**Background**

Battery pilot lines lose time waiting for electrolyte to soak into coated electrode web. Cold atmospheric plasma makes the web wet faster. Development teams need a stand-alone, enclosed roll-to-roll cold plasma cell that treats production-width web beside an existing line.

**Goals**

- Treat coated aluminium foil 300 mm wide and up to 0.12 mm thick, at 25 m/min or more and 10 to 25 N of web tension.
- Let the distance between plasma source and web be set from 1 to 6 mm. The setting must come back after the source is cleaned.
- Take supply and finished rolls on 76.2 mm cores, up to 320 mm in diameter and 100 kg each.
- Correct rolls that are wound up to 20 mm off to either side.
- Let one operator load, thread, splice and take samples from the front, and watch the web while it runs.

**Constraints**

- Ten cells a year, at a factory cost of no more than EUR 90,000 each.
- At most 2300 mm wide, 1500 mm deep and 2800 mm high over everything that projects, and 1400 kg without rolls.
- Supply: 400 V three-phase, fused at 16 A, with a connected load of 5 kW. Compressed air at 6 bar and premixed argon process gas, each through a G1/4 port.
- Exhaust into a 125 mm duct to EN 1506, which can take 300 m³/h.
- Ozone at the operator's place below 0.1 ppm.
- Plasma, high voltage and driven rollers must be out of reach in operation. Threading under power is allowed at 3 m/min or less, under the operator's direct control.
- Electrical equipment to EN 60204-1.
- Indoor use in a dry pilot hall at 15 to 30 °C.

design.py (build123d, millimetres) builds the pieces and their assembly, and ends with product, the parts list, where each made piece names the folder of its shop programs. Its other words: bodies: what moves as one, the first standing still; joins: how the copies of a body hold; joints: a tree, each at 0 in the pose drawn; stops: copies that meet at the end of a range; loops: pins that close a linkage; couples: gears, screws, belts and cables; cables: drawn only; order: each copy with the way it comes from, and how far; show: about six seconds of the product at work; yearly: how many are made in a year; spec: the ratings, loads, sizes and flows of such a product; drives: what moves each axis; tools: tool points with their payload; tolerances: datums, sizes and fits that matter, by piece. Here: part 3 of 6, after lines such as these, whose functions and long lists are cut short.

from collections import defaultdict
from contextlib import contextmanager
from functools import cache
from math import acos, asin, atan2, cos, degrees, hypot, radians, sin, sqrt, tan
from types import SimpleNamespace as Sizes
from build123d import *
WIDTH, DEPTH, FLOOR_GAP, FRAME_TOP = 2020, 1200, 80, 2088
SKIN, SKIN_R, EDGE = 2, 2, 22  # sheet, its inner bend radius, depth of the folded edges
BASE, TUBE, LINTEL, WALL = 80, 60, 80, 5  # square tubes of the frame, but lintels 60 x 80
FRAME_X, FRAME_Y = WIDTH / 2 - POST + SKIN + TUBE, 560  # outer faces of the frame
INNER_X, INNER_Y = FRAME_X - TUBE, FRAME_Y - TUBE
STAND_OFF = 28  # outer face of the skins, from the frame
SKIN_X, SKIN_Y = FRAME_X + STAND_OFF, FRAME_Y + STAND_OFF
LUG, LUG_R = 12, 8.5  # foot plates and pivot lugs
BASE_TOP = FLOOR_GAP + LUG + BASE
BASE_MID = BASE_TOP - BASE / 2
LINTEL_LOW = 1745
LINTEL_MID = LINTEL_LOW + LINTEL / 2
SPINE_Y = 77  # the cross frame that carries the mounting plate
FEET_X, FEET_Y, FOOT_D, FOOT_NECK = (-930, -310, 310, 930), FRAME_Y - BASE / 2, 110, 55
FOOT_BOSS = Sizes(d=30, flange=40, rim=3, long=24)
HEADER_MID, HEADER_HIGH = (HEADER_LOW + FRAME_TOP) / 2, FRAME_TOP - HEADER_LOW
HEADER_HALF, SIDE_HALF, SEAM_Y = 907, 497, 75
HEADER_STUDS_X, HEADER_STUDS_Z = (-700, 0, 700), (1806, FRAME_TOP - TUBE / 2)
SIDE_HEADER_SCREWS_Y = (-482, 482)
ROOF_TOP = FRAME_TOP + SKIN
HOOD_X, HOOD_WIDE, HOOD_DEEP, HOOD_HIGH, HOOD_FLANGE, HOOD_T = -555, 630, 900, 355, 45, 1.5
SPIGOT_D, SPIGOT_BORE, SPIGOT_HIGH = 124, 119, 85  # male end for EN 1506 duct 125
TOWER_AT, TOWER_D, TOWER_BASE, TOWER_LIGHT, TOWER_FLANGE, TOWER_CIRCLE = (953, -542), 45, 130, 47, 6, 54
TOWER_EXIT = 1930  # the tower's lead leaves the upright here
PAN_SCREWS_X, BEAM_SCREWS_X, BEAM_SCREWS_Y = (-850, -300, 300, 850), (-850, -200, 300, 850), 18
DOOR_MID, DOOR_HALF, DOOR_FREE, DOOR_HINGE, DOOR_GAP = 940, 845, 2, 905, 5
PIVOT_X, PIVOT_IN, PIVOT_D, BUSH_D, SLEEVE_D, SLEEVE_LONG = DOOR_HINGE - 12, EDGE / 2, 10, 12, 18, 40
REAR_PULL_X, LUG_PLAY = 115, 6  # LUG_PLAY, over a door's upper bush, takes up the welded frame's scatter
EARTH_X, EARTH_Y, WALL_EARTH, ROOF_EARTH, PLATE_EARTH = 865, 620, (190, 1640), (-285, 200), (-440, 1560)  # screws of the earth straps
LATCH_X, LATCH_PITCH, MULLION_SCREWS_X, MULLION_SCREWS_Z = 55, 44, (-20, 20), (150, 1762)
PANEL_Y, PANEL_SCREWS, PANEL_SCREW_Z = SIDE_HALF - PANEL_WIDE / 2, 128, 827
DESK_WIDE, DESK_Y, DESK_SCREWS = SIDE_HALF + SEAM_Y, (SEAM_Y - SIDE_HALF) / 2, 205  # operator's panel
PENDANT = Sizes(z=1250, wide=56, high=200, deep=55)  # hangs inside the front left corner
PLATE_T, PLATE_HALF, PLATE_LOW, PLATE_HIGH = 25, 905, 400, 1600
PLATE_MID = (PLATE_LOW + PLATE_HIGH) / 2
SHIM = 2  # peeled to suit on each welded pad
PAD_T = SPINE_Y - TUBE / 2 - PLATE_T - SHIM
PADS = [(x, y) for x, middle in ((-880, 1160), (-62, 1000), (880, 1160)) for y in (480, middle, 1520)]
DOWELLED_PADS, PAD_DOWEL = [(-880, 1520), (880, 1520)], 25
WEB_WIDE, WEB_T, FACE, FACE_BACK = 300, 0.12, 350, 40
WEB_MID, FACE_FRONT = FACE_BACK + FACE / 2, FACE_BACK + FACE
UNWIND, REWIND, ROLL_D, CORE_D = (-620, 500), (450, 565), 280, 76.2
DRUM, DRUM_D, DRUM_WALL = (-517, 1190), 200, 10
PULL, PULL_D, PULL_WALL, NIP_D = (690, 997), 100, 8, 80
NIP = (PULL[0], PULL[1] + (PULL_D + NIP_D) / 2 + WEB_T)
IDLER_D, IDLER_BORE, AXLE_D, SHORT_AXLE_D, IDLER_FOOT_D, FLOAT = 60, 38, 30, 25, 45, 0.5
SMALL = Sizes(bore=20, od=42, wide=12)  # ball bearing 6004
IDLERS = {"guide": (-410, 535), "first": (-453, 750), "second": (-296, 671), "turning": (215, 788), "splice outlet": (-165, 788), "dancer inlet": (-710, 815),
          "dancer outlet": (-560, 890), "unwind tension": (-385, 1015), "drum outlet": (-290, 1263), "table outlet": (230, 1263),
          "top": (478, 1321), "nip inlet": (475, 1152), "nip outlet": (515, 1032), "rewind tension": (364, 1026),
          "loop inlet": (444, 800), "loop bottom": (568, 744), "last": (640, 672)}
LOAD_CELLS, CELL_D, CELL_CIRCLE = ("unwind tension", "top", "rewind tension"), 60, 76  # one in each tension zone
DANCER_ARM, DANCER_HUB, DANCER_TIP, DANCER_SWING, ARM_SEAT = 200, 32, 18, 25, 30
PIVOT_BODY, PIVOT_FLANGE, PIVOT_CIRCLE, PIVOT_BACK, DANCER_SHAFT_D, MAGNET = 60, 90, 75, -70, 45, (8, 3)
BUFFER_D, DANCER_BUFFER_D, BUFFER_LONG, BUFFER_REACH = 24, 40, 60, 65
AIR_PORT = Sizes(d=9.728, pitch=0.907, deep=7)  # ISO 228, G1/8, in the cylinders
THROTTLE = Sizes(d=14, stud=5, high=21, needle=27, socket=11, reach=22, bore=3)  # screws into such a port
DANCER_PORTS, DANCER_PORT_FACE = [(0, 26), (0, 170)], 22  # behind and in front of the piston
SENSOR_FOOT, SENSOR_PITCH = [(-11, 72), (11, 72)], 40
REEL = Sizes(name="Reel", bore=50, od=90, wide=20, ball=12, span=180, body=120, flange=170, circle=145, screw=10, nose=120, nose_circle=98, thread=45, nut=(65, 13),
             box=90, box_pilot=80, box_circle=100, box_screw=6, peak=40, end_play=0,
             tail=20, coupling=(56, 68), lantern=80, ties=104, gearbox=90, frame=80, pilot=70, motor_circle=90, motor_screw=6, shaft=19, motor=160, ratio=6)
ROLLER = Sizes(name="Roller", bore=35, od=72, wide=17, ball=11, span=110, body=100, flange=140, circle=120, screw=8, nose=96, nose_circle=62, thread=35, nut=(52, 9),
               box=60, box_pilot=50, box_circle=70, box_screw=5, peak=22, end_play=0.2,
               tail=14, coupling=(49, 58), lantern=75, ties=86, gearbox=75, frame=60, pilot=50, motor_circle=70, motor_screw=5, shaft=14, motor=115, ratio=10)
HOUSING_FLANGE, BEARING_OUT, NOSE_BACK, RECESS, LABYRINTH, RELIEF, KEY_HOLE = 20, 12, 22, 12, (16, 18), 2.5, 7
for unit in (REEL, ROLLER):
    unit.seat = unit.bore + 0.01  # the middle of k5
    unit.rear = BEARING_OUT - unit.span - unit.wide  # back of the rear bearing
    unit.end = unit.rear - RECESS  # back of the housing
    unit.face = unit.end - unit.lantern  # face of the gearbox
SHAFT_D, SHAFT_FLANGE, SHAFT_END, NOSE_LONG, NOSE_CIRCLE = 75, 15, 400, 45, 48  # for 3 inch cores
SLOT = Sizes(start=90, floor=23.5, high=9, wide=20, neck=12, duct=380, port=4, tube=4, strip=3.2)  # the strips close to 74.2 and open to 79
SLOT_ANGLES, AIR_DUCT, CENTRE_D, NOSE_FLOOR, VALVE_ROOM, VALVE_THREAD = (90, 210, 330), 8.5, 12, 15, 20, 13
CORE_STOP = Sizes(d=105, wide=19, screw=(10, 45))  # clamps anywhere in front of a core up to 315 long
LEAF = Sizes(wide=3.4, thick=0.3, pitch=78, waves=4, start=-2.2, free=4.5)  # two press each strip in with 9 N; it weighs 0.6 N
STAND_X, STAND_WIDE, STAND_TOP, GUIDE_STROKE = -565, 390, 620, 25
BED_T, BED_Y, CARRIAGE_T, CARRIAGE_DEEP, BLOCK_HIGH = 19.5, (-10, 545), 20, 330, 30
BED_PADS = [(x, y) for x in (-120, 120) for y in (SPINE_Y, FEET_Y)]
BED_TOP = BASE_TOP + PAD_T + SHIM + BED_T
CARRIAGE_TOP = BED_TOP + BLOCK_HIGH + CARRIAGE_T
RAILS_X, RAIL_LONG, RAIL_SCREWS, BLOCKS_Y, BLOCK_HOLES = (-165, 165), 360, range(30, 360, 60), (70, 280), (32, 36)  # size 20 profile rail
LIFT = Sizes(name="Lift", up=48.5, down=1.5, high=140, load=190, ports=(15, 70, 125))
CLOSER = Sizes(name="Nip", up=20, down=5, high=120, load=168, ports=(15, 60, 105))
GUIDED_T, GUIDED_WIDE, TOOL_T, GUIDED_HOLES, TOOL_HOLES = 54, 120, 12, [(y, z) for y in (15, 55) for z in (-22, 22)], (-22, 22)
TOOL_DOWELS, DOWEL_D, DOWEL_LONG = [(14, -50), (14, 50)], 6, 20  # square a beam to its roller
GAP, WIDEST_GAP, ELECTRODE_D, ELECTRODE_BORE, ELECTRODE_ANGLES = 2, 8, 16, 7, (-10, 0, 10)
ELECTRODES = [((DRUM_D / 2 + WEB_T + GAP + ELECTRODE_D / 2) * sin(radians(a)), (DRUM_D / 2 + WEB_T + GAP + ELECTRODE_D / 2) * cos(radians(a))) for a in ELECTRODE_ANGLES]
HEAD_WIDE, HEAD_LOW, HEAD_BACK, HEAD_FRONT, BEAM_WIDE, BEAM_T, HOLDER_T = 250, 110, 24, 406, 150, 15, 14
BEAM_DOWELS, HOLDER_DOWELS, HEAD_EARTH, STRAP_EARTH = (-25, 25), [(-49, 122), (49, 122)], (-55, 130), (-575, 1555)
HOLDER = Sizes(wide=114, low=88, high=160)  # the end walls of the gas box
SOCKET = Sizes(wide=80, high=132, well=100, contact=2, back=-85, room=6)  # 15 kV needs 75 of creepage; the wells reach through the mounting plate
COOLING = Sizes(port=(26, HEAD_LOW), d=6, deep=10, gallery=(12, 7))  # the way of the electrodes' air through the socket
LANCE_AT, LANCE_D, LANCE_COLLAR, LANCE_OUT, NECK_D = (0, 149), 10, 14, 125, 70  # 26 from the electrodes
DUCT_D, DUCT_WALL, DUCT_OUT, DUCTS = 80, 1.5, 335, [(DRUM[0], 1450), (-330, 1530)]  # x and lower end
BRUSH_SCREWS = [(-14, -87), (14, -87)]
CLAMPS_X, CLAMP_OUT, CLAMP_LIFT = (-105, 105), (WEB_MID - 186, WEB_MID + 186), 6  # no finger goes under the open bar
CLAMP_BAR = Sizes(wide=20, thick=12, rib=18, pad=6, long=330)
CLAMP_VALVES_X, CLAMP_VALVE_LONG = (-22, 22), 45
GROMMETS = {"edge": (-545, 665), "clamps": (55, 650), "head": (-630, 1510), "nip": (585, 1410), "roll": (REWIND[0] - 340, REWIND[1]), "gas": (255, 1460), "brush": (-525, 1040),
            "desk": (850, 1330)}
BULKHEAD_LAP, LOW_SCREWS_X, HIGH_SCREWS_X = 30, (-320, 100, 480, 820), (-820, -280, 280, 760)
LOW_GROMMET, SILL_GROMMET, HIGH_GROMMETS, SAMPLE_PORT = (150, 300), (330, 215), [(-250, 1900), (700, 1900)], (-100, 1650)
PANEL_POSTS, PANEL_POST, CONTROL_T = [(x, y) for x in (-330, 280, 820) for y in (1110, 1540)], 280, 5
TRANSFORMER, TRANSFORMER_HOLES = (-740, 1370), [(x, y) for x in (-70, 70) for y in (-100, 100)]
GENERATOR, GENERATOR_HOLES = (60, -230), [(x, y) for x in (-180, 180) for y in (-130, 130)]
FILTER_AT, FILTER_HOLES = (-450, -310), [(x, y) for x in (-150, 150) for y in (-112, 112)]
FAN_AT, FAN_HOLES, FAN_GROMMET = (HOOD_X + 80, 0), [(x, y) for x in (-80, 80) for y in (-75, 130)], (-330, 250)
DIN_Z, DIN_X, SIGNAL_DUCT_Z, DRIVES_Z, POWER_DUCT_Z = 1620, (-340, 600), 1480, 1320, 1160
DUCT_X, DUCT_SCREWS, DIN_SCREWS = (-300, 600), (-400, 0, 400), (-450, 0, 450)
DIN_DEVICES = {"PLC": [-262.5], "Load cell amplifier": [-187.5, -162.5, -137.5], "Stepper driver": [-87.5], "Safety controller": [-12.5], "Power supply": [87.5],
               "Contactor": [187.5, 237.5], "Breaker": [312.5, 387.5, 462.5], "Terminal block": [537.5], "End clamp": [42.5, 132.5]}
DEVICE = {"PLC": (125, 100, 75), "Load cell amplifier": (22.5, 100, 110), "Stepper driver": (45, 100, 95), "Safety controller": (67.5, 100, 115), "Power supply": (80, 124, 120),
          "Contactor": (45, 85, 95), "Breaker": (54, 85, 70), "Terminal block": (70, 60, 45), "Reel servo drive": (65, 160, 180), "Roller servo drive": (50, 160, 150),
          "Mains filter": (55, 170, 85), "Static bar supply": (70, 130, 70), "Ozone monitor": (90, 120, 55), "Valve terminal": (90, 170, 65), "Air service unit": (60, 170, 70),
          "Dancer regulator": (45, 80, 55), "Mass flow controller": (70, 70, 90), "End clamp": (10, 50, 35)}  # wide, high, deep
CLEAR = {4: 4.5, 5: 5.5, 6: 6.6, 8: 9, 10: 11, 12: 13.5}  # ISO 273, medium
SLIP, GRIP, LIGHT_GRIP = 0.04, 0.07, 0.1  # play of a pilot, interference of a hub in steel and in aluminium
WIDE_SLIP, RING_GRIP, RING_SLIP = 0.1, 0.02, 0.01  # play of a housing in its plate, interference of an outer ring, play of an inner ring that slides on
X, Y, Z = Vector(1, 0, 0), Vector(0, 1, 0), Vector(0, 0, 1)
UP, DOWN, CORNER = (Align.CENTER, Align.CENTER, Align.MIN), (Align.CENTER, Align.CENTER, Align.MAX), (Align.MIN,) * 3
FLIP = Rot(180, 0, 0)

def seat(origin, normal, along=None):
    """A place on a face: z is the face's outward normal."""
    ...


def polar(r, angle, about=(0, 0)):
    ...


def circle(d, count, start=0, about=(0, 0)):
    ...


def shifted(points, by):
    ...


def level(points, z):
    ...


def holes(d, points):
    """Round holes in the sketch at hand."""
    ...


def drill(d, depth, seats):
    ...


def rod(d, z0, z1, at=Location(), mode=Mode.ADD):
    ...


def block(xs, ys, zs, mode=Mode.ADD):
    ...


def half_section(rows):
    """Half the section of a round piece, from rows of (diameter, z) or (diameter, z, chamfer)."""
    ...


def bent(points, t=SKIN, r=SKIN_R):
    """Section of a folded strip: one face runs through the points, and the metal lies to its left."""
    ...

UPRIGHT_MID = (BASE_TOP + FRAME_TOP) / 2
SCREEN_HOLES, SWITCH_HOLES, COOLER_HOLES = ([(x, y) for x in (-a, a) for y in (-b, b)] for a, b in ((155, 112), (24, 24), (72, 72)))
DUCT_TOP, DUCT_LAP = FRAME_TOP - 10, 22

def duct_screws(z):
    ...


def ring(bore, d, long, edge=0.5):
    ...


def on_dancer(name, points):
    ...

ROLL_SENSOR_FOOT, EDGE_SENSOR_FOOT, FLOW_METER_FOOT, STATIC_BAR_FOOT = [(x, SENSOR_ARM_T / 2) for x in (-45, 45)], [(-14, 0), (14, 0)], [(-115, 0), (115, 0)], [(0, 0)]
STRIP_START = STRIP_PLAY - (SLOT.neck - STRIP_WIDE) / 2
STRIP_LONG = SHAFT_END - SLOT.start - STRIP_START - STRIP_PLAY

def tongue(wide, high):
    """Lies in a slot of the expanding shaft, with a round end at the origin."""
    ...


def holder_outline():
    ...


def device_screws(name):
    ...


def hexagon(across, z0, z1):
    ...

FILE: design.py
@cache
def make_latch_case():
    with BuildPart() as case:
        block((-14, 14), (-30, 30), (-SKIN - 10, -SKIN))
        rod(22, -STAND_OFF + 1, 0)
        drill(14.2, STAND_OFF, [Pos()])
        drill(5, 10, [Pos(0, k * LATCH_PITCH / 2, -SKIN) for k in (-1, 1)])
    return case.part


@cache
def make_latch_cam():
    with BuildPart() as cam:
        rod(14, -STAND_OFF, -6)
        block((-4, 4), (-4, 4), (-6, 0))
        block((-36, 10), (-9, 9), (-STAND_OFF - 4, -STAND_OFF))
        chamfer(cam.edges().filter_by(Axis.X).group_by(Axis.Z)[1], 1.5)  # its ramps draw the door in
    return cam.part


@cache
def make_tower_base():
    with BuildPart() as base:
        revolve(half_section([(10, -4), (16, -4), (16, 0), (68, 0), (68, TOWER_FLANGE, 1), (40, TOWER_FLANGE), (36, 9), (34, 45), (22, 52), (22, 66), (34, 78), (TOWER_D, 100), (TOWER_D, TOWER_BASE),
                              (6, TOWER_BASE), (6, TOWER_BASE - 14), (0, TOWER_BASE - 14), (0, 20), (10, 20)]), Axis.Z)
        drill(CLEAR[5], TOWER_FLANGE, level(circle(TOWER_CIRCLE, 3), TOWER_FLANGE))
    return base.part


@cache
def make_tower_light():
    return ring(6.2, TOWER_D, TOWER_LIGHT, 0.8)


@cache
def make_tower_cap():
    with BuildPart() as cap:
        revolve(half_section([(0, 0), (TOWER_D, 0), (TOWER_D, 19, 4), (0, 19)]), Axis.Z)
        rod(6, -3 * TOWER_LIGHT - 12, 0)  # its centre screw holds the modules
    return cap.part


FILTER_HIGH, FAN_AXIS = 230, 150
FILTER_NECKS = [Pos(x - FILTER_AT[0], -DUCT_OUT - FILTER_AT[1]) for x, _ in DUCTS]
NECK_SCREWS = [neck * at for neck in FILTER_NECKS for at in duct_screws(DUCT_TOP - ROOF_TOP)]


@cache
def make_ozone_filter():
    """Dust filter and ozone catalyst in one box; two necks reach through the roof."""
    with BuildPart() as box:
        block((-175, 175), (-122, 122), (0, 2))
        block((-170, 170), (-100, 100), (0, FILTER_HIGH))
        block((-169, 169), (-99, 99), (2, FILTER_HIGH - 1), Mode.SUBTRACT)
        block((-169, 169), (-99, 99), (50, 95))
        outlet = seat((FAN_AT[0] - FILTER_AT[0], 99, FAN_AXIS), Y)
        rod(100, 0, 40, outlet)
        rod(97, 0, 40, outlet, Mode.SUBTRACT)
        for neck in FILTER_NECKS:
            rod(DUCT_D - 4, -55, 0, neck)
            rod(DUCT_D - 15, -55, 2, neck, Mode.SUBTRACT)
        drill(5, 10, NECK_SCREWS)
        drill(CLEAR[6], 2, level(FILTER_HOLES, 2))
    return box.part


@cache
def make_exhaust_fan():
    axis, outlet = seat((0, 0, FAN_AXIS), Y), Pos(HOOD_X - FAN_AT[0], 0)
    reach = FILTER_AT[1] + 110 - FAN_AT[1]
    with BuildPart() as fan:
        block((-95, 95), (-90, 145), (0, 3))
        block((-55, 55), (-50, 130), (3, 95))
        rod(270, -62, 62, axis)
        rod(120, 62, 175, axis)
        rod(104, reach, -62, axis)
        rod(SPIGOT_BORE - 2, FAN_AXIS, HOOD_HIGH + 15, outlet)
        rod(264, -59, 59, axis, Mode.SUBTRACT)
        rod(100.4, reach, -50, axis, Mode.SUBTRACT)
        rod(SPIGOT_BORE - 6, FAN_AXIS, HOOD_HIGH + 15, outlet, Mode.SUBTRACT)
        rod(150, -20, 60, axis)
        drill(CLEAR[6], 3, level(FAN_HOLES, 3))
    return fan.part


@cache
def make_touch_screen():
    """Held from inside; its glass stands in the panel's window."""
    with BuildPart() as screen:
        block((-163, 163), (-120, 120), (-SKIN - 10, -SKIN))
        block((-142, 142), (-99, 99), (-48, 2))
        drill(5, 10, level(SCREEN_HOLES, -SKIN))
    return screen.part


def push_button(head, high):
    with BuildPart() as button:
        revolve(half_section([(0, -50), (19, -50), (19, -20), (22, -20), (22, 0), (30, 0), (30, 8), (20, 8), (20, high - 10), (head, high - 10), (head, high, 4), (0, high)]), Axis.Z)
    return button.part


@cache
def make_emergency_stop_button():
    return push_button(40, 32)


@cache
def make_start_button():
    return push_button(24, 19)


@cache
def make_mode_switch():
    with BuildPart() as switch:
        add(push_button(24, 19))
        block((-1, 1), (-11, 11), (19, 32))  # its key
    return switch.part


@cache
def make_pendant():
    """z = 0 is its magnetic back; the stop button stands on top, the enabling switch at the side, two jog keys in front."""
    p = PENDANT
    with BuildPart() as pendant:
        with BuildSketch():
            RectangleRounded(p.wide, p.high, 10)
        extrude(amount=p.deep)
        top = seat((0, p.high / 2, p.deep / 2), Y)
        rod(20, 0, 14, top)
        rod(40, 14, 26, top)
        block((p.wide / 2, p.wide / 2 + 6), (-50, 20), (15, p.deep - 15))
        for y in (35, 70):
            rod(22, p.deep, p.deep + 4, Pos(0, y))
    return pendant.part


@cache
def make_main_switch():
    with BuildPart() as switch:
        block((-33, 33), (-36, 36), (-75, -SKIN))
        rod(38, -SKIN, 10)
        block((-6, 6), (-18, 18), (10, 28))
        drill(5, 12, level(SWITCH_HOLES, -SKIN))
    return switch.part


@cache
def make_cooling_fan():
    with BuildPart() as fan:
        block((-80, 80), (-80, 80), (-55, -SKIN))
        rod(140, -50, -SKIN, mode=Mode.SUBTRACT)
        rod(55, -50, -10)
        with Locations((0, 0, -55)):
            with GridLocations(0, 11, 1, 9):
                Box(96, 5, 5, align=UP, mode=Mode.SUBTRACT)
        drill(5, 12, level(COOLER_HOLES, -SKIN))
    return fan.part


@cache
def make_cable_gland():
    with BuildPart() as gland:
        hexagon(30, 0, 6)
        rod(25, -16, 22)
        drill(15, 38, [Pos(0, 0, 22)])
    return gland.part


PORT_D, PORT_PITCH = 13.157, 1.337  # ISO 228, G1/4


@cache
def make_wall_union():
    """A threaded port outside, a push-in socket inside."""
    with BuildPart() as union:
        hexagon(21, 0, 16)
        rod(16, -16, 0)
        drill(8, 32, [Pos(0, 0, 16)])
        drill(PORT_D, 12, [Pos(0, 0, 16)])
    return union.part


# ---------------------------------------------------------------- bought drives
MOTOR_FLANGE = 10


def coupling(u):
    d, long = u.coupling
    waves = [(d - 12 * (k % 2), -22 - k * (long - 44) / 8) for k in range(9)]
    with BuildPart() as piece:
        revolve(half_section([(u.tail, 0), (d, 0, 1), *waves, (d, -long, 1), (u.tail, -long)]), Axis.Z)
    return piece.part


def gearbox_case(u):
    """z = 0 is its output face."""
    with BuildPart() as case:
        rod(u.box_pilot - SLIP, 0, 3)
        with BuildSketch():
            RectangleRounded(u.box, u.box, 5, rotation=45)
        extrude(amount=-MOTOR_FLANGE)
        rod(u.frame, -u.gearbox, 0)
        with BuildSketch(Plane.XY.offset(-u.gearbox)):
            RectangleRounded(u.frame, u.frame, 5)
        extrude(amount=25)
        rod(u.tail + 0.2, -5, 3, mode=Mode.SUBTRACT)
        rod(0.6 * u.frame, -u.gearbox, -5, mode=Mode.SUBTRACT)
        rod(u.pilot, -u.gearbox, 4 - u.gearbox, mode=Mode.SUBTRACT)
        drill(CLEAR[u.box_screw], MOTOR_FLANGE, level(circle(u.box_circle, 4), 0))
        drill(u.motor_screw, 14, [Pos(x, y, -u.gearbox) * FLIP for x, y in circle(u.motor_circle, 4, 45)])
    return case.part


def gearbox_output(u):
    with BuildPart() as carrier:
        rod(u.tail, -6, u.lantern - 7 - u.coupling[1] + 25)
        rod(0.6 * u.frame - 0.2, 40 - u.gearbox, -5.1)
    return carrier.part


def gearbox_input(u):
    with BuildPart() as sun:
        rod(0.6 * u.frame - 0.2, 5 - u.gearbox, 39.5 - u.gearbox)
        drill(u.shaft, 27, [Pos(0, 0, 5 - u.gearbox) * FLIP])
    return sun.part


def servo_stator(u):
    """z = 0 is its flange; brake and encoder lie at the back, the two sockets on top."""
    half = u.frame / 2
    with BuildPart() as stator:
        with BuildSketch():
            RectangleRounded(u.frame, u.frame, 5)
        extrude(amount=-u.motor + 25)
        drill(u.motor_screw * 2 + 5, u.motor, level(circle(u.motor_circle + 2, 4, 45), -MOTOR_FLANGE))
        with PolarLocations(u.motor_circle / 2 + 8, 4, 45):
            with Locations((0, 0, -MOTOR_FLANGE)):
                Box(16, u.motor_screw * 2 + 5, u.motor, align=DOWN, mode=Mode.SUBTRACT)
        rod(u.frame - 14, -u.motor, -u.motor + 25)
        rod(u.pilot - SLIP, 0, 3)
        block((-12, 12), (half, half + 16), (-u.motor + 35, -u.motor + 60))
        block((-9, 9), (half - 10, half + 6), (-u.motor + 3, -u.motor + 22))
        rod(u.shaft + 0.2, -8, 3, mode=Mode.SUBTRACT)
        rod(0.6 * u.frame + 1, -u.motor + 45, -8, mode=Mode.SUBTRACT)
        drill(CLEAR[u.motor_screw], MOTOR_FLANGE, level(circle(u.motor_circle, 4, 45), 0))
    return stator.part


def servo_rotor(u):
    with BuildPart() as rotor:
        rod(u.shaft, -9, 30)
        rod(0.6 * u.frame, -u.motor + 45.1, -8.1)
    return rotor.part


@cache
def make_drive_part(shape, size):
    return shape({"Reel": REEL, "Roller": ROLLER}[size])


@cache
def make_air_tube():
    with BuildPart() as air_tube:
        tongue(SLOT.wide - 0.2, SLOT.tube)
        rod(SLOT.port + 0.6, -3, 0, Pos(SLOT.duct - SLOT.start, 0))  # its nipple, squeezed in the duct
        rod(2, -3, SLOT.tube / 2, Pos(SLOT.duct - SLOT.start, 0), Mode.SUBTRACT)
    return air_tube.part


@cache
def make_strip_spring():
    """As it lies between a strip's flange and the lip of the slot."""
    rise = SLOT.high - SLOT.tube - SLOT.strip - LEAF.thick
    crests = [Vector(k * LEAF.pitch / 2, rise * (k % 2)) for k in range(2 * LEAF.waves + 1)]
    with BuildPart() as spring:
        with BuildSketch(Plane.XZ):
            with BuildLine():
                for a, b in zip(crests, crests[1:]):
                    for face in (0, LEAF.thick):
                        Spline(a + Y * face, b + Y * face, tangents=(X, X))
                for end in (crests[0], crests[-1]):
                    Line(end, end + Y * LEAF.thick)
            make_face()
        extrude(amount=LEAF.wide / 2, both=True)
    return spring.part


COLLAR_SCREW = seat((*CORE_STOP.screw, CORE_STOP.wide / 2), X)


@cache
def make_core_stop():
    """Half a turn of the screw across its slit frees it."""
    r = CORE_STOP.d / 2
    with BuildPart() as collar:
        add(ring(SHAFT_D, CORE_STOP.d, CORE_STOP.wide, 1))
        block((-1, 1), (0, r), (0, CORE_STOP.wide), Mode.SUBTRACT)
        rod(14, 0, r, COLLAR_SCREW, Mode.SUBTRACT)
        drill(CLEAR[8], CORE_STOP.screw[0], [COLLAR_SCREW])
        drill(8, r, [COLLAR_SCREW])  # M8
    return collar.part


@cache
def make_air_valve():
    with BuildPart() as valve:
        rod(10, -10, 0)
        rod(16, 0, 2)  # its sealing collar
        hexagon(13, 2, 38)
        drill(4, 48, [Pos(0, 0, 38)])
    return valve.part


@cache
def make_electrode_roll():
    with BuildPart() as roll:
        revolve(half_section([(CORE_D, 0), (ROLL_D, 0), (ROLL_D, WEB_WIDE), (CORE_D, WEB_WIDE)]), Axis.Z)
    return roll.part


@cache
def make_guide_rail():
    with BuildPart() as rail:
        block((-10, 10), (0, RAIL_LONG), (0, 17.5))
        for side in (-1, 1):
            block((side * 7.5, side * 10), (0, RAIL_LONG), (7, 12), Mode.SUBTRACT)
        for d, depth in ((6, 17.5), (9.5, 8.5)):
            drill(d, depth, [Pos(0, y, 17.5) for y in RAIL_SCREWS])
    return rail.part


@cache
def make_guide_block():
    with BuildPart() as slider:
        block((-22, 22), (-38.5, 38.5), (4.6, BLOCK_HIGH))
        block((-10.05, 10.05), (-39, 39), (0, 17.55), Mode.SUBTRACT)
        for side in (-1, 1):
            block((side * 7.55, side * 10.05), (-38.5, 38.5), (7.05, 11.95))
        drill(5, 7, [Pos(i * BLOCK_HOLES[0] / 2, k * BLOCK_HOLES[1] / 2, BLOCK_HIGH) for i in (-1, 1) for k in (-1, 1)])
    return slider.part


@cache
def make_guide_actuator():
    """Origin under its rear eye: screw tube, belt box and the stepper on top."""
    along = seat((0, 0, 6), -Y)
    with BuildPart() as case:
        rod(28, 0, 12)
        block((-10, 10), (-30, 0), (0, 12))
        block((-25, 25), (-270, -28), (-19, 31))
        block((-30, 30), (-62, -28), (-19, 100))
        block((-28, 28), (-170, -62), (40, 96))
        rod(20.1, 90, 270, along, Mode.SUBTRACT)
        drill(10.2, 12, [Pos(0, 0, 12)])
    return case.part


@cache
def make_guide_actuator_rod():
    with BuildPart() as push_rod:
        rod(28, 0, 12)
        block((-8, 8), (0, 30), (0, 12))
        rod(20, 28, 260, seat((0, 0, 6), Y))
        drill(10.2, 12, [Pos(0, 0, 12)])
    return push_rod.part


@cache
def make_rubber_buffer():
    return ring(8.4, BUFFER_D, BUFFER_LONG)


@cache
def make_dancer_buffer():
    """Catches the lever when the web breaks."""
    return ring(10.5, DANCER_BUFFER_D, BUFFER_LONG)

@cache
def make_limit_switch():
    with BuildPart() as switch:
        block((-22, 22), (-9, 9), (0, 6))
        block((-9, 9), (-9, 9), (6, BLOCK_HIGH - 2))
        drill(CLEAR[5], 6, [Pos(k * 16, 0, 6) for k in (-1, 1)])
    return switch.part


@cache
def make_dancer_cylinder():
    """ISO 6432, 25 x 100, about its rear eye."""
    along = seat((0, 0, 8), Y)
    with BuildPart() as barrel:
        rod(20, 0, 16)
        block((-8, 8), (0, 16), (0, 16))
        rod(27, 14, 180, along)
        rod(22, 180, 202, along)
        for port in DANCER_PORTS:
            rod(THROTTLE.d + 2, 8, DANCER_PORT_FACE, Pos(port))
        drill(AIR_PORT.d, AIR_PORT.deep, level(DANCER_PORTS, DANCER_PORT_FACE))
        rod(10.06, 30, 202, along, Mode.SUBTRACT)
        drill(8.06, 16, [Pos(0, 0, 16)])
    return barrel.part


@cache
def make_dancer_cylinder_rod():
    with BuildPart() as push_rod:
        rod(28, 1, 15)
        rod(13, 0, 43, seat((0, 0, 8), -Y))
        rod(10, 0, 207, seat((0, 0, 8), -Y))
        drill(10.06, 16, [Pos(0, 0, 16)])
    return push_rod.part


HOSE_SOCKET = (THROTTLE.reach, 0, THROTTLE.socket)


@cache
def make_elbow_throttle(hose):
    """A needle valve in a hollow screw, about which the hose's socket swivels. z = 0 is the port's face."""
    socket = seat((0, 0, THROTTLE.socket), X)
    with BuildPart() as throttle:
        rod(AIR_PORT.d, -THROTTLE.stud, 0)
        rod(THROTTLE.d, 0, THROTTLE.high)
        rod(6, THROTTLE.high, THROTTLE.needle)
        rod(hose + 6, 0, THROTTLE.reach, socket)
        rod(THROTTLE.bore, -THROTTLE.stud, THROTTLE.socket, mode=Mode.SUBTRACT)
        rod(hose, -THROTTLE.bore, THROTTLE.reach, socket, Mode.SUBTRACT)
    return throttle.part


@cache
def make_vent_throttle():
    """A needle valve that breathes through a sintered sleeve. z = 0 is the port's face."""
    with BuildPart() as throttle:
        rod(AIR_PORT.d, -THROTTLE.stud, 0)
        hexagon(THROTTLE.d, 0, 6)
        rod(THROTTLE.d - 2, 6, THROTTLE.high)
        rod(6, THROTTLE.high, THROTTLE.needle)
        rod(THROTTLE.bore, -THROTTLE.stud, THROTTLE.high - 3, mode=Mode.SUBTRACT)
    return throttle.part


@cache
def make_sensor_magnet():
    with BuildPart() as magnet:
        rod(MAGNET[0], 0, MAGNET[1])
    return magnet.part


@cache
def make_angle_sensor():
    with BuildPart() as sensor:
        with BuildSketch():
            SlotCenterToCenter(SENSOR_PITCH, 14, rotation=90)
            holes(CLEAR[5], [(0, k * SENSOR_PITCH / 2) for k in (-1, 1)])
        extrude(amount=4)
        rod(26, 0, 16)
        rod(15, -5, 0)
    return sensor.part


@cache
def make_load_cell():
    with BuildPart() as cell:
        revolve(half_section([(SMALL.bore, -PLATE_T), (CELL_D, -PLATE_T, 1), (CELL_D, 0), (90, 0), (90, 12, 1), (50, 12), (50, FACE_BACK - 3, 1), (26, FACE_BACK - 3), (26, FACE_BACK + 1), (SMALL.bore, FACE_BACK + 1)]), Axis.Z)
        drill(CLEAR[6], 12, level(circle(CELL_CIRCLE, 4, 45), 12))
    return cell.part


GUIDE_RODS = (-43, 0, 43)  # two guide rods and the piston rod between them
GUIDED_PORTS_Z = -30


def guided_ports(c):
    """The rod lock's port, and those below and above the piston; x points to the mounting plate."""
    return [seat((-GUIDED_T / 2, y, GUIDED_PORTS_Z), -X, -Z) for y in c.ports]


def guided_body(c):
    """y = 0 is its lower face."""
    with BuildPart() as body:
        block((-GUIDED_T / 2, GUIDED_T / 2), (0, c.high), (-GUIDED_WIDE / 2, GUIDED_WIDE / 2))
        drill(16.06, c.high - 8, [seat((0, 0, z), -Y) for z in GUIDE_RODS])
        drill(8, 16, [seat((GUIDED_T / 2, y, z), X) for y, z in GUIDED_HOLES])
        for y in (10, c.high - 20):  # reed switches
            block((-GUIDED_T / 2 - 5, -GUIDED_T / 2), (y - 3, y + 15), (-3, 3))
        lock, *chambers = guided_ports(c)
        rod(12, 0, 14, lock)
        drill(AIR_PORT.d, AIR_PORT.deep, chambers)
    return body.part


def guided_rod(c):
    """y = 0 is the face of its tool plate."""
    with BuildPart() as rods:
        block((-22, 22), (0, TOOL_T), (1 - GUIDED_WIDE / 2, GUIDED_WIDE / 2 - 1))
        for z in GUIDE_RODS:
            rod(16, TOOL_T, TOOL_T + c.high - 6, seat((0, 0, z), Y))
        drill(8, TOOL_T, [seat((0, 0, z), -Y) for z in TOOL_HOLES])
        drill(DOWEL_D, TOOL_T, [seat((x, 0, z), -Y) for x, z in TOOL_DOWELS])
    return rods.part


@cache
def make_guided_part(shape, size):
    return shape({"Lift": LIFT, "Nip": CLOSER}[size])


CLAMP_STAND = CLAMP_LIFT + WEB_T + CLAMP_BAR.pad + CLAMP_BAR.rib  # the rods' shoulders above the table; shut, 4 of the stroke are left
CLAMP_NOSE, CLAMP_PORT = 17, (16, 0, -30)


@cache
def make_clamp_cylinder():
    """ISO 6432, 16 x 10. Hangs under the table by its nose; z = 0 is the table's underside."""
    with BuildPart() as barrel:
        rod(20, -75, 0)
        rod(16, 0, CLAMP_NOSE)
        rod(9, 0, 21, seat((0, 0, -12), X))
        rod(8, CLAMP_PORT[2], -12, Pos(CLAMP_PORT[0], 0))
        drill(6.06, 70, [Pos(0, 0, CLAMP_NOSE)])
    return barrel.part


@cache
def make_clamp_cylinder_rod():
    with BuildPart() as push_rod:
        rod(6, -65, 16)
    return push_rod.part


@cache
def make_clamp_valve():
    """z = 0 is the table's front face."""
    with BuildPart() as valve:
        block((-10, 10), (-10, 10), (-CLAMP_VALVE_LONG, -SKIN))
        rod(12, -SKIN, 9)
        rod(5, 9, 28)
    return valve.part


# ---------------------------------------------------------------- bought parts of the process
WELL_FLOOR, RISER_TOP = HEAD_BACK + HOLDER_T - SOCKET.well, LIFT.load - LANCE_AT[1] + 14


@cache
def make_electrode():
    """The core lies buried in the alumina wall and comes out only at the rear tip; cooling air runs through the bore."""
    return ring(ELECTRODE_BORE, ELECTRODE_D, HEAD_FRONT - WELL_FLOOR - SOCKET.contact, 1)


@cache
def make_gas_lance():
    """A nut draws the riser's collar against the beam, which earths it."""
    half, riser = (HEAD_FRONT - HEAD_BACK) / 2 - 2, seat((0, 0, LANCE_OUT - WEB_MID), Y)
    with BuildPart() as lance:
        rod(LANCE_D, -half, half)
        rod(LANCE_COLLAR, -LANCE_D / 2 + 1, LIFT.load - BEAM_T - LANCE_AT[1], riser)
        rod(LANCE_D, LANCE_D, RISER_TOP, riser)
        rod(LANCE_D - 4, HOLDER_T - half, half - HOLDER_T, mode=Mode.SUBTRACT)
        rod(4, 0, RISER_TOP, riser, Mode.SUBTRACT)
    return lance.part


@cache
def make_high_voltage_contact():
    """An insulator; a sprung contact at the floor of each well pushes the electrode against the front plate. The lead is potted in its back, beside the air port,
    from which a gallery leads through the hollow contacts into the electrodes."""
    with BuildPart() as contact:
        extrude(Pos(0, 0, HEAD_BACK) * holder_outline(), HOLDER_T)
        with BuildSketch(Plane.XY.offset(SOCKET.back)):
            with Locations((0, HOLDER.low)):
                RectangleRounded(SOCKET.wide, SOCKET.high - HOLDER.low, 8, align=(Align.CENTER, Align.MIN))
        extrude(amount=HEAD_BACK - SOCKET.back)
        drill(ELECTRODE_D + WIDE_SLIP, SOCKET.well, level(ELECTRODES, HEAD_BACK + HOLDER_T))
        with BuildSketch(Plane.XY.offset(HEAD_BACK)):
            with Locations(HOLDER_DOWELS[1]):
                SlotCenterToCenter(2, DOWEL_D)  # the second dowel sets the height only
        extrude(amount=HOLDER_T, mode=Mode.SUBTRACT)
        for floor in level(ELECTRODES, WELL_FLOOR):
            rod(ELECTRODE_D - 4, 0, SOCKET.contact, floor)
        drill(COOLING.d, COOLING.deep, [Pos(*COOLING.port, SOCKET.back) * FLIP])
        with BuildSketch(Plane.XY.offset(SOCKET.back + COOLING.deep)):
            with Locations((0, COOLING.port[1])):
                SlotCenterToCenter(2 * COOLING.port[0], COOLING.gallery[0])
        extrude(amount=COOLING.gallery[1], mode=Mode.SUBTRACT)
        drill(ELECTRODE_BORE, WELL_FLOOR + SOCKET.contact - SOCKET.back - COOLING.deep, level(ELECTRODES, WELL_FLOOR + SOCKET.contact))
    return contact.part


@cache
def make_micrometer_stem():
    """z = 0 is the spindle's tip."""
    with BuildPart() as stem:
        revolve(half_section([(8.06, -16), (12, -16, 0.5), (12, -42), (16, -42), (16, -46), (15, -46), (15, -100), (8.06, -100)]), Axis.Z)
    return stem.part


@cache
def make_micrometer_spindle():
    with BuildPart() as spindle_:
        revolve(half_section([(0, 0), (8, 0, 0.5), (8, -112), (15.2, -112), (15.2, -70), (18, -70), (21, -80), (21, -125, 1), (0, -125)]), Axis.Z)
    return spindle_.part


@cache
def make_earthing_brush():
    with BuildPart() as brush:
        block((-22, 22), (-98, -76), (0, 30))
        block((-6, 6), (-90, -ROLLER.nose / 2), (25, 37))
        drill(CLEAR[6], 30, level(BRUSH_SCREWS, 30))
    return brush.part


@cache
def make_edge_sensor():
    """A fork over the web's rear edge."""
    with BuildPart() as fork:
        block((-26, 26), (-12, 12), (0, 100))
        block((-12, 12), (-12, 12), (30, 100), Mode.SUBTRACT)
        drill(6, 16, [Pos(x, y) * FLIP for x, y in EDGE_SENSOR_FOOT])
    return fork.part


@cache
def make_roll_sensor():
    with BuildPart() as sensor:
        rod(18, -33, 28)
        hexagon(24, 0, 5)
        rod(12, 28, 38)
    return sensor.part


@cache
def make_static_bar():
    with BuildPart() as bar:
        block((-12, 12), (-15, 15), (0, FACE_FRONT))
        block((-6, 6), (11, 15), (FACE_BACK, FACE_FRONT - 15), Mode.SUBTRACT)
        drill(8, 18, [FLIP])
    return bar.part


@cache
def make_flow_meters():
    """Three tubes of rising range between one inlet and one outlet, each with its needle valve."""
    with BuildPart() as meters:
        block((-128, 128), (-70, 70), (0, 6))
        for x in (-85, 0, 85):
            for y in (-60, 60):
                block((x - 15, x + 15), (y - 10, y + 10), (6, 36))
            rod(18, -50, 50, seat((x, 0, 22), Y))
            rod(16, 36, 50, Pos(x, -60))
        drill(CLEAR[6], 6, level(FLOW_METER_FOOT, 6))
    return meters.part


def cased(size, feet, fins):
    """A finned case on a foot plate."""
    wide, deep, high = size
    with BuildPart() as case:
        block(*[(min(p[k] for p in feet) - 12, max(p[k] for p in feet) + 12) for k in (0, 1)], (0, 4))
        block((-wide / 2, wide / 2), (-deep / 2, deep / 2), (0, high))
        with Locations((0, 0, high)):
            with GridLocations(18, 0, fins, 1):
                Box(8, deep - 40, 4, align=DOWN, mode=Mode.SUBTRACT)
        drill(CLEAR[8] if feet is TRANSFORMER_HOLES else CLEAR[6], 4, level(feet, 4))
    return case.part


GENERATOR_SIZE, TRANSFORMER_SIZE = (330, 290, 170), (170, 170, 150)


@cache
def make_plasma_generator():
    return cased(GENERATOR_SIZE, GENERATOR_HOLES, 12)


@cache
def make_transformer():
    return cased(TRANSFORMER_SIZE, TRANSFORMER_HOLES, 7)


# ---------------------------------------------------------------- bought controls
@cache
def make_din_rail():
    """IEC 60715, 35 x 7.5."""
    with BuildPart() as rail:
        extrude(Plane.YZ * bent([(-17.5, 6.5), (-13.5, 6.5), (-13.5, 0), (13.5, 0), (13.5, 6.5), (17.5, 6.5)], 1, 0.8), (DIN_X[1] - DIN_X[0]) / 2, both=True)
        drill(CLEAR[5], 1, [Pos(x, 0, 1) for x in DIN_SCREWS])
    return rail.part


@cache
def make_cable_duct():
    half = (DUCT_X[1] - DUCT_X[0]) / 2
    with BuildPart() as duct:
        block((-half, half), (-30, 30), (0, 100))
        block((-half, half), (-28, 28), (2, 100), Mode.SUBTRACT)
        with Locations((0, 0, 8)):
            with GridLocations(25, 0, round(2 * half / 25), 1):
                Box(15, 62, 92, align=UP, mode=Mode.SUBTRACT)
        drill(CLEAR[6], 2, [Pos(x, 0, 2) for x in DUCT_SCREWS])
    return duct.part


@cache
def make_device(name):
    """Terminals lie on the shoulders above and below its face."""
    wide, high, deep = DEVICE[name]
    on_rail = name in DIN_DEVICES
    with BuildPart() as device:
        block((-wide / 2, wide / 2), (-high / 2, high / 2), (3 * on_rail, deep - 15))
        block((-wide / 2, wide / 2), (15 - high / 2, high / 2 - 15), (deep - 15, deep))
        block((4 - wide / 2, wide / 2 - 4), (0, high / 2 - 20), (deep - 1, deep), Mode.SUBTRACT)
        if on_rail:
            block((-wide / 2, wide / 2), (-17.5, 17.5), (6.5, 7.5), Mode.SUBTRACT)
            block((-wide / 2, wide / 2), (-16.9, 16.9), (0, 7), Mode.SUBTRACT)
        else:
            block((-10, 10), (-high / 2 - 15, high / 2 + 15), (0, 4))
            drill(CLEAR[5], 4, level(device_screws(name), 4))
    return device.part


# ---------------------------------------------------------------- the web
def dancer_roller(name):
    return on_dancer(name, [(DANCER_ARM, 0)])[0]


def idler(name, sense):
    return IDLERS[name], IDLER_D / 2, sense


# each roller's middle and radius, and 1 where the web turns left round it
WEB_PATH = [(UNWIND, ROLL_D / 2, 1), idler("guide", 1), idler("first", -1), idler("second", 1), idler("turning", 1), idler("splice outlet", 1), idler("dancer inlet", -1),
            (dancer_roller("unwind dancer"), IDLER_D / 2, -1), idler("dancer outlet", 1), idler("unwind tension", 1), (DRUM, DRUM_D / 2, -1), idler("drum outlet", 1),
            idler("table outlet", 1), idler("top", -1), idler("nip inlet", 1), (NIP, NIP_D / 2, 1), (PULL, PULL_D / 2, -1), idler("nip outlet", 1), idler("rewind tension", 1),
            idler("loop inlet", 1), idler("loop bottom", 1), (dancer_roller("rewind dancer"), IDLER_D / 2, -1), idler("last", -1), (REWIND, ROLL_D / 2, -1)]


def span(a, b):
    """Heading of the web between two rollers."""
    (p, r, s), (q, r2, s2) = a, b
    apart, offset = hypot(q[0] - p[0], q[1] - p[1]), s2 * (r2 + WEB_T / 2) - s * (r + WEB_T / 2)
    return degrees(atan2(q[1] - p[1], q[0] - p[0]) - asin(max(-1, min(1, offset / apart))))


@cache
def make_web():
    headings = [span(a, b) for a, b in zip(WEB_PATH, WEB_PATH[1:])]
    wraps = zip(WEB_PATH, [headings[0] - 20, *headings], [*headings, headings[-1] - 20])
    faces = {1: [], -1: []}
    for (at, r, sense), start, end in wraps:
        half = sense * (sense * (end - start) % 360) / 2
        for side, arcs in faces.items():
            arcs.append([Vector(polar(r + WEB_T * (side != sense), start + k * half - 90 * sense, at)) for k in range(3)])
    arcs = faces[1] + [arc[::-1] for arc in faces[-1][::-1]]
    with BuildPart() as web:
        with BuildSketch():
            with BuildLine():
                for arc, following in zip(arcs, arcs[1:] + arcs[:1]):
                    ThreePointArc(*arc)
                    if (following[0] - arc[2]).length > 0.001:
                        Line(arc[2], following[0])
            make_face()
        extrude(amount=WEB_WIDE)
    return web.part


# ---------------------------------------------------------------- where each copy goes, in the order of assembly
places, bodies, joins, joints, couples, loops, drives, stops = defaultdict(list), {"frame": []}, [], [], [], [], [], []
order = []
benches = [order]


def vector(v):
    return [round(c, 4) + 0 for c in v]


def axis_of(at, way=Z):
    return (at * Pos(way)).position - at.position


def copy(piece, at, body="frame"):
    places[piece].append(at)
    bodies.setdefault(body, []).append(f"{piece}-{len(places[piece])}")
    return bodies[body][-1]


def step(names, way, travel):
    """way: the direction that they come from, or a list of moves from their place outward."""
    benches[-1].append({"put": names, "path": [vector(move) for move in way]} if isinstance(way, list) else {"put": names, "from": vector(way), "travel": travel})


def put(piece, at, body="frame", way=Z, travel=100, to=(), by="weld"):
    """One copy, which comes along its own axis way and is joined to the copies in to."""
    name = copy(piece, at, body)
    step([name], [axis_of(at, move) for move in way] if isinstance(way, list) else axis_of(at, way), travel)
    joins.extend([name, other, by] for other in to)
    return name


def put_all(piece, spots, body="frame", way=Z, travel=100, to=(), by="weld"):
    ways = defaultdict(list)
    for at in spots:
        ways[tuple(vector(axis_of(at, way)))].append(copy(piece, at, body))
    for heading, names in ways.items():
        step(names, Vector(heading), travel)
        joins.extend([name, other, by] for name in names for other in to)
    return [name for names in ways.values() for name in names]


def put_unit(at, parts, way=Z, travel=100):
    """The parts of one bought unit: (piece, body) or (piece, body, own place)."""
    names = [copy(part[0], part[2] if len(part) > 2 else at, part[1]) for part in parts]
    step(names, [axis_of(at, move) for move in way] if isinstance(way, list) else axis_of(at, way), travel)
    return names


# These sizes hold the turning parts, glazing, handles and fans. Their thread lock is a dry nylon patch, which is harmless to the panes.
LOCKED = ("Cap screw M6x12", "Cap screw M6x25", "Cap screw M8x30", "Cap screw M8x70", "Button screw M5x12")


def screws(d, long, spots, body="frame", kind="Cap", further=0):
    name = f"{kind} screw M{d}x{long}"
    return put_all(name + ", thread lock" * (name in LOCKED), spots, body, travel=long + 5 + further)


def buttons(d, long, spots, body="frame"):
    return screws(d, long, spots, body, "Button")


@contextmanager
def aside(group, way, travel=100):
    """What is put inside this block is built on the bench, and then comes as one."""
    benches.append([])
    yield
    steps = benches.pop()
    benches[-1].append({"group": group, "steps": steps})
    step(["@" + group], way, travel)


def joint(name, kind, on, at, way=Z, limits=None, moves=None, **more):
    joints.append({"name": name, "type": kind, "on": on, "moves": moves or name, "at": vector(at.position), "axis": vector(axis_of(at, way)), **({"range": limits} if limits else {}), **more})


def on_plate(at, out=0, turn=0):
    return Plane.XZ.location * Pos(at[0], at[1], out) * Rot(0, 0, turn)


def behind(at, out=-PLATE_T, turn=0):
    return on_plate(at, out, turn) * FLIP


def over(at, points, z=0, turn=Location()):
    return [at * Pos(x, y, z) * turn for x, y in points]


def half_turn(side):
    """Front or left pieces, turned to the rear or right."""
    return Rot(0, 0, 90 + 90 * side)


FRONT_DOORS = {"right door": on_plate((0, DOOR_MID), SKIN_Y), "left door": on_plate((0, DOOR_MID), SKIN_Y, 180)}
REAR_DOORS = {"left rear door": half_turn(1) * FRONT_DOORS["right door"], "right rear door": half_turn(1) * FRONT_DOORS["left door"]}
SIDE_DOOR = seat((-SKIN_X, SEAM_Y - DOOR_HINGE, DOOR_MID), -X, Y)
SIDE_PANEL, SERVICE_PANEL, OPERATOR_PANEL = seat((-SKIN_X, PANEL_Y, DOOR_MID), -X, -Y), seat((SKIN_X, PANEL_Y, DOOR_MID), X, Y), seat((SKIN_X, DESK_Y, DOOR_MID), X, Y)
WALL_PANELS = {"Side panel": (SIDE_PANEL, PANEL_SCREWS), "Service panel": (SERVICE_PANEL, PANEL_SCREWS), "Operator panel": (OPERATOR_PANEL, DESK_SCREWS)}
SIDE_HEADERS = {side: seat((side * SKIN_X, 0, HEADER_MID), X * side, Y * side) for side in (-1, 1)}
BED, CARRIAGE, ROOF = Pos(STAND_X, 0, BED_TOP), Pos(STAND_X, 0, CARRIAGE_TOP), Pos(0, 0, ROOF_TOP)
CONTROL_Y = PLATE_T + PANEL_POST + CONTROL_T
FRAME_EARTH = seat((INNER_X + TUBE / 2, EARTH_X + SEAM_Y - DOOR_HINGE, LINTEL_LOW), -Z)
ROOF_STRAP = seat((ROOF_EARTH[0], SPINE_Y + TUBE / 2, FRAME_TOP - TUBE / 2), Y)
pivot_lugs, earth_screws, earth_studs = {}, {}, {}


def pivot_of(door, z):
    at = (door * Pos(PIVOT_X, 0, -PIVOT_IN)).position
    return Vector(at.X, at.Y, z)


def weld_frame():
    """MIG welded in a fixture; pads, bosses and pivot lugs are then drilled through templates, and the whole is powder coated."""
    rails = {-1: put("Base rail", Pos(0, -FEET_Y, BASE_MID), way=-Y)}
    ties = {s: put("Base tie", Pos(s * (FRAME_X - BASE / 2), 0, BASE_MID), to=[rails[-1]]) for s in (-1, 1)}
    rails[1] = put("Base rail", half_turn(1) * Pos(0, -FEET_Y, BASE_MID), way=-Y, to=ties.values())
    beam = put("Base beam", Pos(0, SPINE_Y, BASE_MID), to=ties.values())
    under = FLOOR_GAP + LUG / 2
    for s, rail in rails.items():
        plates = {x: put("Foot plate", Pos(x, s * FEET_Y, under), way=-Z, travel=30, to=[rail]) for x in FEET_X[1:3]}
        for k, door in zip((1, -1), REAR_DOORS if s > 0 else FRONT_DOORS):
            pivot_lugs[door] = [put("Corner plate", half_turn(s) * Pos(k * FEET_X[-1], -FEET_Y, under) * Rot(0, 90 - 90 * k, 0), way=-Z * k, travel=30, to=[rail])]
            plates[-s * k * FEET_X[-1]] = pivot_lugs[door][0]
        for x, plate in plates.items():
            put("Foot boss", Pos(x, s * FEET_Y, FLOOR_GAP - FOOT_BOSS.rim), way=-Z, travel=30, to=[plate])
    pivot_lugs["side door"] = [put("Sill lug", Pos(pivot_of(SIDE_DOOR, FLOOR_GAP)) * Rot(0, 0, -90), way=-Z, travel=30, to=[ties[-1]])]
    for x, y in BED_PADS:
        put("Plate pad", Pos(STAND_X + x, y, BASE_TOP + PAD_T / 2) * half_turn(x / abs(x)), to=[beam if y == SPINE_Y else rails[1]])
    corners = {(i, k): put("Corner upright", Pos(i * (INNER_X + TUBE / 2), k * (INNER_Y + TUBE / 2), UPRIGHT_MID) * half_turn(i), to=[rails[k]]) for i in (-1, 1) for k in (-1, 1)}
    uprights = {s: put("Side upright", Pos(s * (INNER_X + TUBE / 2), SPINE_Y, (BASE_TOP + LINTEL_LOW) / 2), to=[ties[s]]) for s in (-1, 1)}
    uprights[0] = put("Middle upright", Pos(0, SPINE_Y, (BASE_TOP + FRAME_TOP - TUBE) / 2), to=[beam])
    top, lintels, side_lintels, top_ties = FRAME_TOP - TUBE / 2, {}, {}, {}
    for s in (-1, 1):
        lintels[s] = put("Lintel", half_turn(s) * Pos(0, -INNER_Y - TUBE / 2, LINTEL_MID), way=-Y, to=[corners[-1, s], corners[1, s]])
        put("Top rail", half_turn(s) * Pos(0, -INNER_Y - TUBE / 2, top), to=[corners[-1, s], corners[1, s]])
        side_lintels[s] = put("Side lintel", Pos(s * (INNER_X + TUBE / 2), 0, LINTEL_MID), way=X * s, to=[corners[s, -1], corners[s, 1], uprights[s]])
        top_ties[s] = put("Top tie", Pos(s * (INNER_X + TUBE / 2), 0, top), to=[corners[s, -1], corners[s, 1]])
    put("Roof beam", Pos(0, SPINE_Y, top), to=[*top_ties.values(), uprights[0]])
    pads = {}
    for x, y in PADS:
        left = x < -PLATE_HALF / 2
        pads[x, y] = put("Dowel pad" if (x, y) in DOWELLED_PADS else "Plate pad", on_plate((x, y), -PLATE_T - SHIM - PAD_T / 2) * Rot(0, 180 * left, 0), way=-Z if left else Z, to=[uprights[round(x / PLATE_HALF)]])
    for doors, lintel in ((FRONT_DOORS, lintels[-1]), (REAR_DOORS, lintels[1]), ({"side door": SIDE_DOOR}, side_lintels[-1])):
        for name, door in doors.items():
            pivot_lugs[name].append(put("Head lug", seat(pivot_of(door, DOOR_MID + DOOR_HALF + 3 + LUG_PLAY), Z, Z.cross(axis_of(door))), way=-Y, to=[lintel]))
    for at, half in WALL_PANELS.values():
        side = 1 if at.position.X > 0 else -1
        for y, member in ((-PANEL_SCREW_Z, ties[side]), (PANEL_SCREW_Z, side_lintels[side])):
            put_all("Panel boss", over(at, [(-half, y), (half, y)], -STAND_OFF), to=[member])
    for side, at in SIDE_HEADERS.items():
        for z, member in zip(HEADER_STUDS_Z, (side_lintels[side], top_ties[side])):
            put_all("Panel boss", over(at, [(y, z - HEADER_MID) for y in SIDE_HEADER_SCREWS_Y], -STAND_OFF), to=[member])
    put("Tube grommet", seat((INNER_X, -INNER_Y - TUBE / 2, TOWER_EXIT), -X), travel=10, to=[corners[1, -1]], by="snap")
    return pads


def fit_feet():
    spots = [(x, s * FEET_Y) for x in FEET_X for s in (-1, 1)]
    for x, y in spots:
        with aside(f"foot at {x}, {y}", -Z, 70):
            put("Levelling foot", Pos(x, y))
            put("Foot nut", Pos(x, y, FLOOR_GAP - FOOT_BOSS.rim - 10), travel=70)


def fit_floor():
    floor, top = Pos(0, 0, BASE_TOP), BASE_TOP + SKIN
    with aside("front floor", [Z * 30, -Y * 700]):
        pan = put("Front floor pan", floor)
        put_all("Clinch nut M6", over(floor, shifted(GENERATOR_HOLES, GENERATOR), 0, FLIP), travel=10, to=[pan], by="press")
    put("Rear floor pan", floor, way=[Z * 30, Y * 550])
    buttons(5, 8, level([(x, s * FEET_Y) for x in PAN_SCREWS_X for s in (-1, 1)] + [(x, SPINE_Y + s * BEAM_SCREWS_Y) for x in BEAM_SCREWS_X for s in (-1, 1)], top))


def fit_bulkhead(piece, way, xs, y, grommets):
    sheet = put(piece, on_plate((0, 0), -PLATE_T - SKIN), way=way, travel=550)
    buttons(6, 16, [behind((x, y), -PLATE_T - SKIN) for x in xs])
    put_all("Sheet grommet", [on_plate(at, -PLATE_T) for at in grommets], travel=10, to=[sheet], by="snap")


def fit_plate(pads):
    put_all("Shim", [on_plate(at, -PLATE_T - SHIM) for at in PADS], travel=20)
    with aside("partition", [Z * 10, -Y * 750]):
        plate = put("Mounting plate", on_plate((0, PLATE_MID)))
        put_all("Plate grommet", [on_plate(at) for at in GROMMETS.values()], travel=35, to=[plate], by="snap")
        fit_bulkhead("Lower bulkhead", -Z, LOW_SCREWS_X, PLATE_LOW + BULKHEAD_LAP / 2, [LOW_GROMMET, SILL_GROMMET])
    for x, y in DOWELLED_PADS:
        put("Dowel 10x40", on_plate((x, y - PAD_DOWEL), -40), travel=45, to=[pads[x, y]], by="press")
    screws(12, 40, [on_plate(at) for at in PADS])
    fit_bulkhead("Upper bulkhead", Y, HIGH_SCREWS_X, PLATE_HIGH - BULKHEAD_LAP / 2, HIGH_GROMMETS)
    put("Sample port", on_plate(SAMPLE_PORT, -PLATE_T), travel=30)
    put("Thin nut M16", behind(SAMPLE_PORT, -PLATE_T - SKIN), travel=30)


def bearing(kind, at, inner, outer, way, travel, shaft=None, housing=None):
    rings = put_unit(at, [(f"{kind} bearing inner ring", inner), (f"{kind} bearing outer ring", outer)], way, travel)
    joins.extend([ring_, other, "press"] for ring_, other in zip(rings, (shaft, housing)) if other)
    return rings


def fit_spindle(name, u, at, on="frame"):
    """Housing, spindle and two bearings; the locknut preloads those of a reel."""
    with aside(name + " spindle unit", -Y, 60 - u.end):
        with aside(name + " spindle", axis_of(at), 260):
            shaft = put(f"{u.name} spindle", at, name)
            bearing(u.name, at * Pos(0, 0, BEARING_OUT - u.wide), name, on, -Z, 260, shaft)
            if u is ROLLER:
                put("Bearing spacer", at * Pos(0, 0, u.rear + u.wide), name, -Z, 260)
        put(f"{u.name} housing", at, on, -Z, 280)
        bearing(u.name, at * Pos(0, 0, u.rear), name, on, -Z, 60, shaft)
        put(f"{u.name} locknut", at * Pos(0, 0, u.rear), name, -Z, 60)
    screws(u.screw, 30, over(at, circle(u.circle, 6, 30), HOUSING_FLANGE - u.screw), on)
    joint(name, "hinge", on, at)
    return shaft


def fit_drive(name, u, at, shaft, on, rated, speed):
    rotor, face = name + " rotor", at * Pos(0, 0, u.face)
    bellows = put(f"{u.name} coupling", at * Pos(0, 0, u.end - 7), name, -Z, 40, [shaft], "clamp")
    put(f"{u.name} lantern", at * Pos(0, 0, u.end), on, -Z, 90)
    screws(6, 90, over(face, circle(u.ties, 4, 45), 0, FLIP), on)
    _, output, sun = put_unit(face, [(f"{u.name} gearbox", on), (f"{u.name} gearbox output", name), (f"{u.name} gearbox input", rotor)], -Z, 50)
    screws(u.box_screw, 20, over(face, circle(u.box_circle, 4), -MOTOR_FLANGE, FLIP), on)
    flange = face * Pos(0, 0, -u.gearbox)
    motor = put_unit(flange, [(f"{u.name} servo stator", on), (f"{u.name} servo rotor", rotor)], -Z, 40)
    screws(u.motor_screw, 20, over(flange, circle(u.motor_circle, 4, 45), -MOTOR_FLANGE, FLIP), on)
    joins.extend([[bellows, output, "clamp"], [sun, motor[1], "clamp"]])
    joint(rotor, "hinge", on, flange)
    couples.append({"follows": rotor, "drive": name, "ratio": u.ratio, "between": [sun, output], "unit": True})
    drives.append({"joint": name, "by": motor, "rated": rated, "peak": u.peak, "speed": speed, "brake": u is REEL})  # the drive limits the peak to what the coupling bears for a moment


def slot_places(at):
    return [at * seat((*polar(SLOT.floor, angle), SLOT.start), (*polar(1, angle), 0), Z) for angle in SLOT_ANGLES]


def fit_expanding_shaft(name, at):
    with aside(name + " expanding shaft", -Y, 30):
        shaft = put("Expanding shaft", at, name)
        for slot in slot_places(at):
            put("Air tube", slot, name, [Z * 3.5, X * (STRIP_LONG + 20)])
        put_all("Gripping strip", [spot * Pos(STRIP_START, 0, SLOT.tube) for spot in slot_places(at)], name, X, STRIP_LONG + 20)
        ledges = [(LEAF.start, k * (SLOT.wide + SLOT.neck) / 4) for k in (-1, 1)]
        put_all("Strip spring", [leaf for spot in slot_places(at) for leaf in over(spot, ledges, SLOT.tube + SLOT.strip)], name, X, STRIP_LONG + 20)
        put("Shaft nose", at * Pos(0, 0, SHAFT_END), name)
        screws(6, 25, over(at, circle(NOSE_CIRCLE, 3, 30), SHAFT_END + NOSE_FLOOR), name)
        put("Air valve", at * Pos(0, 0, SHAFT_END), name, travel=60)
    screws(8, 30, over(at, circle(REEL.nose_circle, 6), FACE_BACK + SHAFT_FLANGE), name)
    return shaft
